Subject: Cable management bar for our 19-inch cabinets

Hello,

We build network cabinets. Where a patch panel sits above a switch, the patch cords hang on their own plugs, and our installers complain of bad contacts and blocked ports. We need a horizontal cable management bar, one rack unit high, that goes between the two and carries the cords sideways across the front. We expect to fit 50,000 a year.

It mounts on the front rails like any 19-inch unit: 482.6 mm long, inside the 44.45 mm unit, with M6 screws at centres 465.1 mm apart across the rack and 31.75 mm apart in height. The opening between the rails is 450 mm. Our door leaves 75 mm in front of the rails' front face. Please stay within 15 mm behind that face, as cables pass there.

At any point the bar should take 30 cords of 6 mm and be no more than half full. An installer must be able to add or remove one cord with one hand, without unplugging its other end or disturbing the rest. Cords must not roll out by themselves, and no edge may mark their jackets.

The cords weigh up to 50 N in all, spread along the bar, and under that weight its front should droop no more than 2 mm. People also tug on the bundle. A pull of 50 N at one place, down or toward the front, should leave no permanent bend. The bar should weigh no more than 0.6 kg, since one person holds it up while driving the first screw.

It lives indoors in dry equipment rooms, at 10 to 40 °C. The colour is light grey, to match the cabinets.

We have machining, welding, sheet metal, presswork and a paint line in house, and regular suppliers for mouldings, castings, wire and strip parts, plating and standard fasteners.

Regards,
Purchasing, cabinet division

## Design

**Getting a cord in without its plug**

The rack fixes the outline, so the first question is what holds the cords. Closed rings are the strongest, but the plug has to be threaded through each one, and the far end is normally already plugged in. A slotted duct with a cover holds cords well, but the cover has to come off to add one, and then the others are free too. That leaves open loops, which a cord enters sideways.

A plain C with a gap in its front would let a cord roll straight out. I make the two arms unequal instead. The lower arm is the shelf and reaches 60 mm from the panel face. The upper one reaches 50 mm. Both turn toward each other at the front. The lower tip then carries on as a lip, 12 mm long and turned out by 30 degrees, which stands in front of the upper tip. Seen from the front, the lip overlaps the end of the upper tip by nearly 3 mm, so a cord pulled straight forward meets steel. To get in or out it must pass along the slant. The mouth there is about 10.5 mm clear, so a 6 mm cord passes without springing anything.

Thirty cords of 6 mm at half fill need 30 × 28.3 × 2 = 1,700 mm². With a loop 43 mm high outside, in 2.5 mm strip, the opening is 38 × 45 mm plus 15.5 × 10 mm behind the longer tip, about 1,860 mm². That is 32 cords.

I use five loops at 90 mm pitch. Three at 180 mm would carry 17 N each instead of 10 N. A cord's sag as a beam goes with the fourth power of the span, so it would sag about sixteen times as much between them, toward the ports below.

**One piece or several**

The loops could be tabs of the panel's own sheet. The bundle's pull acts in the middle of the shelf, 29 mm from the root, so 50 N gives 1,450 N·mm. A 10 mm tab of 1.5 mm sheet has a section modulus of 3.75 mm³, and 1,450 / 3.75 = 387 MPa, which bends even S355. Sheet of 2 mm in S355 would hold that pull, but the arms would have to grow out of the panel's long edges, which I need unbroken for stiffening flanges. So the loops are separate pieces in thicker, stronger steel.

Each loop is a 10 × 2.5 mm strip with a modulus of about 10.2 mm³ after its edges are rounded. The same pull gives 1,450 / 10.2 = 142 MPa, and if it all lands on the tip of the shelf, 57 mm out, 50 × 57 / 10.2 = 279 MPa. Mild steel DC01 may yield below that, so I choose structural steel S355 in its cold-forming grade, S355MC, with a yield strength of 355 MPa. It takes the 2.5 mm inside bend radius across the rolling direction. Plain S355 wants about 4 mm and must not be bought instead. Strip of 2 mm would be too thin even in this steel: its modulus is 6.5 mm³, and bending would start at 355 × 6.5 / 57 = 40 N on the tip.

**A long panel that must not fold or twist**

The panel is DC01, 1.5 mm thick and 43.6 mm high. Left flat, it would fail under a forward tug at mid-length: 50 × 465 / 4 = 5,800 N·mm on a modulus of 16.4 mm³ is 355 MPa. I fold a flange back along each long edge, 12 mm deep outside. The modulus rises to about 115 mm³ and the stress falls to about 50 MPa.

The flanges are 443 mm long, which leaves 3.5 mm at each end in the 450 mm opening, and the ears stay flat on the rails. A relief 1.5 mm wide and 3.25 mm deep at each flange end reaches past the fold, so the sheet does not tear there.

The cords hang about 30 mm in front of the face, so they also twist the panel, and an open channel is soft in twist. With 10 N on each loop, the torque is 750 N·mm at each end and drops at every loop. The middle turns by (750 × 52 + 450 × 90 + 150 × 90) / (81,000 × 73) = 0.016 rad, or 0.9 mm at 60 mm out. In 1 mm sheet it would be about 3 mm, which misses the limit, and a 2 mm panel would bring the bar to about 0.64 kg. That settles 1.5 mm.

The ear slots are 10 × 7 mm and lie along the panel. They give an M6 screw about 2 mm either way for the tolerance of the rails.

**Dies, slides and the paint oven**

At 50,000 panels a year I plan a progressive die, fed across the panel's length from coil slit to that length. It pierces, notches, folds both flanges and cuts off. It wants one thickness and reliefs at the folds, and it leaves its burr at the back, away from hands and cords.

The 250,000 loops suit a multi-slide, of a size that takes 2.5 mm strip. It pierces and parts a flat blank about 183 mm long, folds it round a mandrel and pushes it off sideways. All bends share one inside radius. The holes sit 4.9 mm clear of the bends, so they stay round. I specify strip with rolled round edges and have the loops tumbled, because the cut ends touch cords as well. The edges get a radius of at least 0.45 mm on the steel, and the ends are rounded in plan, meeting the sides at a blunt corner that the tumbling dulls.

S355 springs back by an estimated 2 degrees at each right angle. Uncorrected, the arms would spread to more than 46 mm and leave the unit, so the tools must overbend, with the angle set on the first real strip.

**Riveting inside a loop**

Spot welds would hold the loops too. I prefer two rivets each, because the holes set the loop's position and angle, and two of them 20 mm apart stop it turning. The rivets are bought: DIN 7338 A 3x8, solid, in soft C10C steel. Their 5.5 mm head is only 0.8 mm high, so it takes little room from the cords. The grip is 4 mm, which leaves 4 mm of shank to upset, enough for a tail 4.5 mm wide and 1.5 mm high. Under the 50 N pull the base levers on the panel about 6.5 mm from the nearer rivet. With the pull on the tip of the shelf that makes 50 × 57 / 6.5 = 438 N, about 62 MPa in the shank.

Assembly runs as follows:

1. Lay the panel face up and stand the five loops over their holes, all lips the same way.
2. Bring the rivets in through the open side of each loop and drop them in.
3. Back the heads with an anvil inside the loop and upset the tails behind the panel, where they stay within the depth of the flanges.
4. Hang the assembly by an ear slot, wash it, and powder coat it light grey, 70 µm thick. Coating last covers the rivets too.

**Check against the email**

- **Rack fit: met.** The length is 482.6 mm plus coat, the slots are on the given centres, and they are still 6.86 mm wide when coated.
- **Unit height: met when centred.** The panel is 43.7 mm high with its coat and the loops 43.1 mm. If both arms open by half a degree, the loops reach about 44.1 mm. At the end of the slots' vertical play the panel can cross the unit line by under 0.1 mm, and such an open loop by about 0.3 mm, still clear of a centred neighbour 43.6 mm high. That is outside the unit all the same, so before release the panel must shrink to about 43.4 mm and the loops to 42.3 mm.
- **Depth: met.** It is about 67.5 mm in front of the rail face, where 75 mm are free, and 10.5 mm behind, where 15 mm are.
- **Thirty cords at half fill: met,** with 32.
- **One cord, one hand, no rolling out:** not shown yet. The mouth lets a 6 mm cord through and the lip bars its straight way out, but both needs are to be tried with installers on a loaded bar.
- **Edges:** to be tested. The loops have a 0.5 mm radius with the coat, which depends on the bought strip and the tumbling and is to be gauged on real loops. The low rivet heads have only about 0.4 mm, and the panel's ears keep square edges under the coat, so both are to be tried with cords.
- **Droop of 2 mm:** about 1.1 mm by calculation with the arm's own bending, to be tested.
- **50 N toward the front: met.** The worst place is the end of the lip: 50 × 27 / 10.2 = 132 MPa, against a yield strength of 355 MPa.
- **50 N down: met by the loops, not yet shown for the panel.** A loop holds even if the whole pull lands on the tip of the shelf, where bending starts at 355 × 10.2 / 57 = 63 N. How far the rivet's 438 N bends the soft 1.5 mm sheet around it has still to be worked out. The riveting must be tried before release, since the thick strip leaves only 4 mm of shank to upset.
- **Mass: met,** about 0.53 kg of the 0.6 kg allowed.
- **Rooms and colour:** coated steel suits dry rooms at 10 to 40 °C. The exact grey of the cabinets has to be asked of the buyer.

One weakness lies outside the targets. A push from outside on the end of the long arm lifts the base against its rivet, where the hole leaves only 6.8 mm of strip. About 43 N can start a bend there, so a hard knock or a careless hand can bend a loop. This stays open: the buyer must say what push to expect, and if it is more than that, the strip must be wider.

design.py (build123d, millimetres) builds the pieces and their assembly, and ends with product, the parts list, where each made piece names the folder of its shop programs. Its other words: bodies: what moves as one, the first standing still; joins: how the copies of a body hold; order: each copy with the way it comes from, and how far; stands: false if it is held, hung or bolted down; mounted: what a wall, door or bench holds; set: formed after fitting; carries: the load of its use; yearly: how many are made in a year; spec: the ratings, loads, sizes and flows of such a product.

FILE: design.py
from math import cos, isclose, radians, sin

from build123d import *


# Panel: length, height and slots are those of a 19-inch 1U front (IEC 60297, EIA-310), for M6 screws.
PANEL_LENGTH, PANEL_HEIGHT = 482.6, 43.6
SLOT_SPAN, SLOT_PITCH = 465.1, 31.75
SLOT_LENGTH, SLOT_WIDTH = 10, 7
PANEL_T, PANEL_BEND_R = 1.5, 1  # thickness and inside radius
FLANGE_LENGTH = 443  # passes the 450 opening between the rails (IEC 60297)
FLANGE_DEPTH = 12
CORNER_R = 2.5
RELIEF_WIDTH = PANEL_T
RELIEF_DEPTH = PANEL_BEND_R + 1.5 * PANEL_T  # reaches past the fold, so that it does not tear

# Loop: the lip of the long arm stands over the tip of the short one, and a cord slips in between them.
LOOPS, LOOP_PITCH = 5, 90
LOOP_WIDTH, LOOP_T = 10, 2.5
LOOP_BEND_R = 2.5  # inside radius, across the rolling direction; S355MC needs less than one thickness
EDGE_R = 0.45  # least radius that a cord meets, 0.5 with the coat: rolled along the strip, tumbled at its cut ends
BASE, SHORT_ARM, LONG_ARM = 43, 50, 60  # outside sizes
SHORT_TIP, LONG_TIP = 17, 18  # from the outside of the arm
LIP_LENGTH, LIP_ANGLE = 12, 30
END_R = 6

# Rivet: DIN 7338 A 3x8, solid with a flat head, drawn as set.
RIVET_PITCH = 20
HEAD_D, HEAD_H, HEAD_R = 5.5, 0.8, 0.3
RIVET_HOLE = 3.2
RIVET_D = 3  # the shank as bought; setting swells it to fill the hole
TAIL_D, TAIL_H = 4.5, 1.5  # upset behind the panel

# Loads in newtons. In the rack +y is down, and the cords lie on the long arm; 63 on its tip begin to bend it for good.
CORD_LOAD, TUG = 10, 50  # the cords on each loop, and a pull on the bundle at one loop

GREY = "#c8c8c8 paint"  # light grey powder coat, over the rivets too


def make_panel():
    """The face lies at z = 0, and the flanges point down."""
    fold = PANEL_BEND_R + PANEL_T
    with BuildPart() as panel:
        # Face and ears
        with BuildSketch():
            RectangleRounded(PANEL_LENGTH, PANEL_HEIGHT, CORNER_R)
            with GridLocations(SLOT_SPAN, SLOT_PITCH, 2, 2):
                SlotOverall(SLOT_LENGTH, SLOT_WIDTH, mode=Mode.SUBTRACT)
            with GridLocations(FLANGE_LENGTH + RELIEF_WIDTH, PANEL_HEIGHT, 2, 2):
                SlotOverall(2 * RELIEF_DEPTH, RELIEF_WIDTH, rotation=90, mode=Mode.SUBTRACT)
            with GridLocations(0, PANEL_HEIGHT, 1, 2):
                Rectangle(FLANGE_LENGTH, 2 * fold, mode=Mode.SUBTRACT)
        extrude(amount=-PANEL_T)
        # Channel between the ears, its free corners rounded
        with BuildSketch(Plane.YZ):
            with Locations((0, -FLANGE_DEPTH)):
                RectangleRounded(PANEL_HEIGHT, 2 * FLANGE_DEPTH, fold)
            offset(amount=-PANEL_T, mode=Mode.SUBTRACT)
            Rectangle(PANEL_HEIGHT, 2 * FLANGE_DEPTH, mode=Mode.INTERSECT)
        extrude(amount=FLANGE_LENGTH / 2, both=True)
        fillet(panel.edges().filter_by(Axis.Y).group_by(Axis.Z)[0], CORNER_R)
        # Rivet holes
        with GridLocations(LOOP_PITCH, RIVET_PITCH, LOOPS, 2):
            Hole(RIVET_HOLE / 2)
    return panel.part


def make_loop():
    """The base stands on z = 0, with the long arm toward +y."""
    mid = LOOP_T / 2
    arm = BASE / 2 - mid
    tip = (SHORT_TIP - BASE / 2, SHORT_ARM - mid)
    knee = (BASE / 2 - LONG_TIP, LONG_ARM - mid)
    lip = (knee[0] - LIP_LENGTH * cos(radians(LIP_ANGLE)), knee[1] + LIP_LENGTH * sin(radians(LIP_ANGLE)))
    with BuildPart() as loop:
        # The strip, along its middle line
        with BuildSketch(Plane.YZ):
            with BuildLine():
                FilletPolyline(tip, (-arm, tip[1]), (-arm, mid), (arm, mid), (arm, knee[1]), knee, lip, radius=LOOP_BEND_R + mid)
            trace(line_width=LOOP_T)
        extrude(amount=LOOP_WIDTH / 2, both=True)
        # Rounded ends and edges, which spare the cords
        for end, angle in ((tip, 0), (lip, 180 - LIP_ANGLE)):
            with BuildSketch(Location((0, *end), (angle, 0, 0))):
                Rectangle(LOOP_WIDTH, 2 * END_R)
                with Locations((0, -END_R)):
                    Circle(END_R, mode=Mode.SUBTRACT)
            extrude(amount=LOOP_T, both=True, mode=Mode.SUBTRACT)
        rims = loop.edges().filter_by(Axis.X, reverse=True)
        fillet([edge for edge in rims if not isclose(edge.length, LOOP_T)], EDGE_R)
        # Rivet holes
        with GridLocations(0, RIVET_PITCH, 1, 2):
            Hole(RIVET_HOLE / 2, LOOP_T)
    return loop.part


def make_rivet():
    """The head bears on z = 0, and the shank points down."""
    grip = LOOP_T + PANEL_T
    with BuildPart() as rivet:
        with BuildSketch():
            Circle(HEAD_D / 2)
        extrude(amount=HEAD_H)
        with BuildSketch():
            Circle(RIVET_D / 2)
        extrude(amount=-grip)
        with BuildSketch(Plane.XY.offset(-grip)):
            Circle(TAIL_D / 2)
        extrude(amount=-TAIL_H)
        rims = rivet.edges().filter_by(GeomType.CIRCLE).sort_by(Axis.Z)
        fillet([rims[0], rims[-1]], HEAD_R)
    return rivet.part


if __name__ == "__main__":
    panel, loop, rivet = make_panel(), make_loop(), make_rivet()
    face = Location((0, 0, FLANGE_DEPTH))
    seat = face * Location((0, 0, LOOP_T))
    assembly = Compound(children=[
        face * panel,  # Panel-1
        *[face * place * loop for place in GridLocations(LOOP_PITCH, 0, LOOPS, 1)],  # Loop
        *[seat * place * rivet for place in GridLocations(LOOP_PITCH, RIVET_PITCH, LOOPS, 2)],  # Rivet
    ])

loops = [f"Loop-{n + 1}" for n in range(LOOPS)]
rivets = [f"Rivet-{n + 1}" for n in range(2 * LOOPS)]
product = {
    "name": "19-inch 1U cable management panel",
    "yearly": 50000,
    "pieces": {
        "Panel": {"folder": "panel", "material": "steel DC01", "finish": GREY},
        "Loop": {"folder": "loop", "material": "structural steel S355", "finish": GREY},
        "Rivet": {"bought": "flat-head solid rivet DIN 7338 A 3x8", "material": "cold-heading steel C10C", "finish": GREY, "set": True},
    },
    "bodies": {"panel": ["Panel-1", *loops, *rivets]},
    "joins": [[name, "Panel-1", "stake"] for name in rivets],  # the tails are upset over the panel, and the heads clamp the loops
    "order": [
        {"put": ["Panel-1"]},
        {"put": loops, "from": [0, 0, 1], "travel": SHORT_ARM},
        {"put": rivets, "path": [[0, 0, SHORT_ARM / 2], [2 * LOOP_WIDTH, 0, 0], [0, 0, LONG_ARM]]},  # in through the open side of each loop
    ],
    "stands": False,
    "mounted": ["Panel-1"],  # by four M6 screws and cage nuts, which belong to the rack
    "carries": [{"on": loops, "newtons": LOOPS * CORD_LOAD, "way": [0, 1, 0]}],
    "spec": {
        "size": [PANEL_LENGTH, PANEL_HEIGHT, None],
        "grams": 530,
        "mates": [["Panel-1", "rack 19"]],
        "loads": [{"on": "Loop-3", "newtons": TUG, "way": [0, 1, 0], "at": [0, BASE / 2 - LOOP_T, FLANGE_DEPTH + SHORT_ARM / 2]}],
    },
}
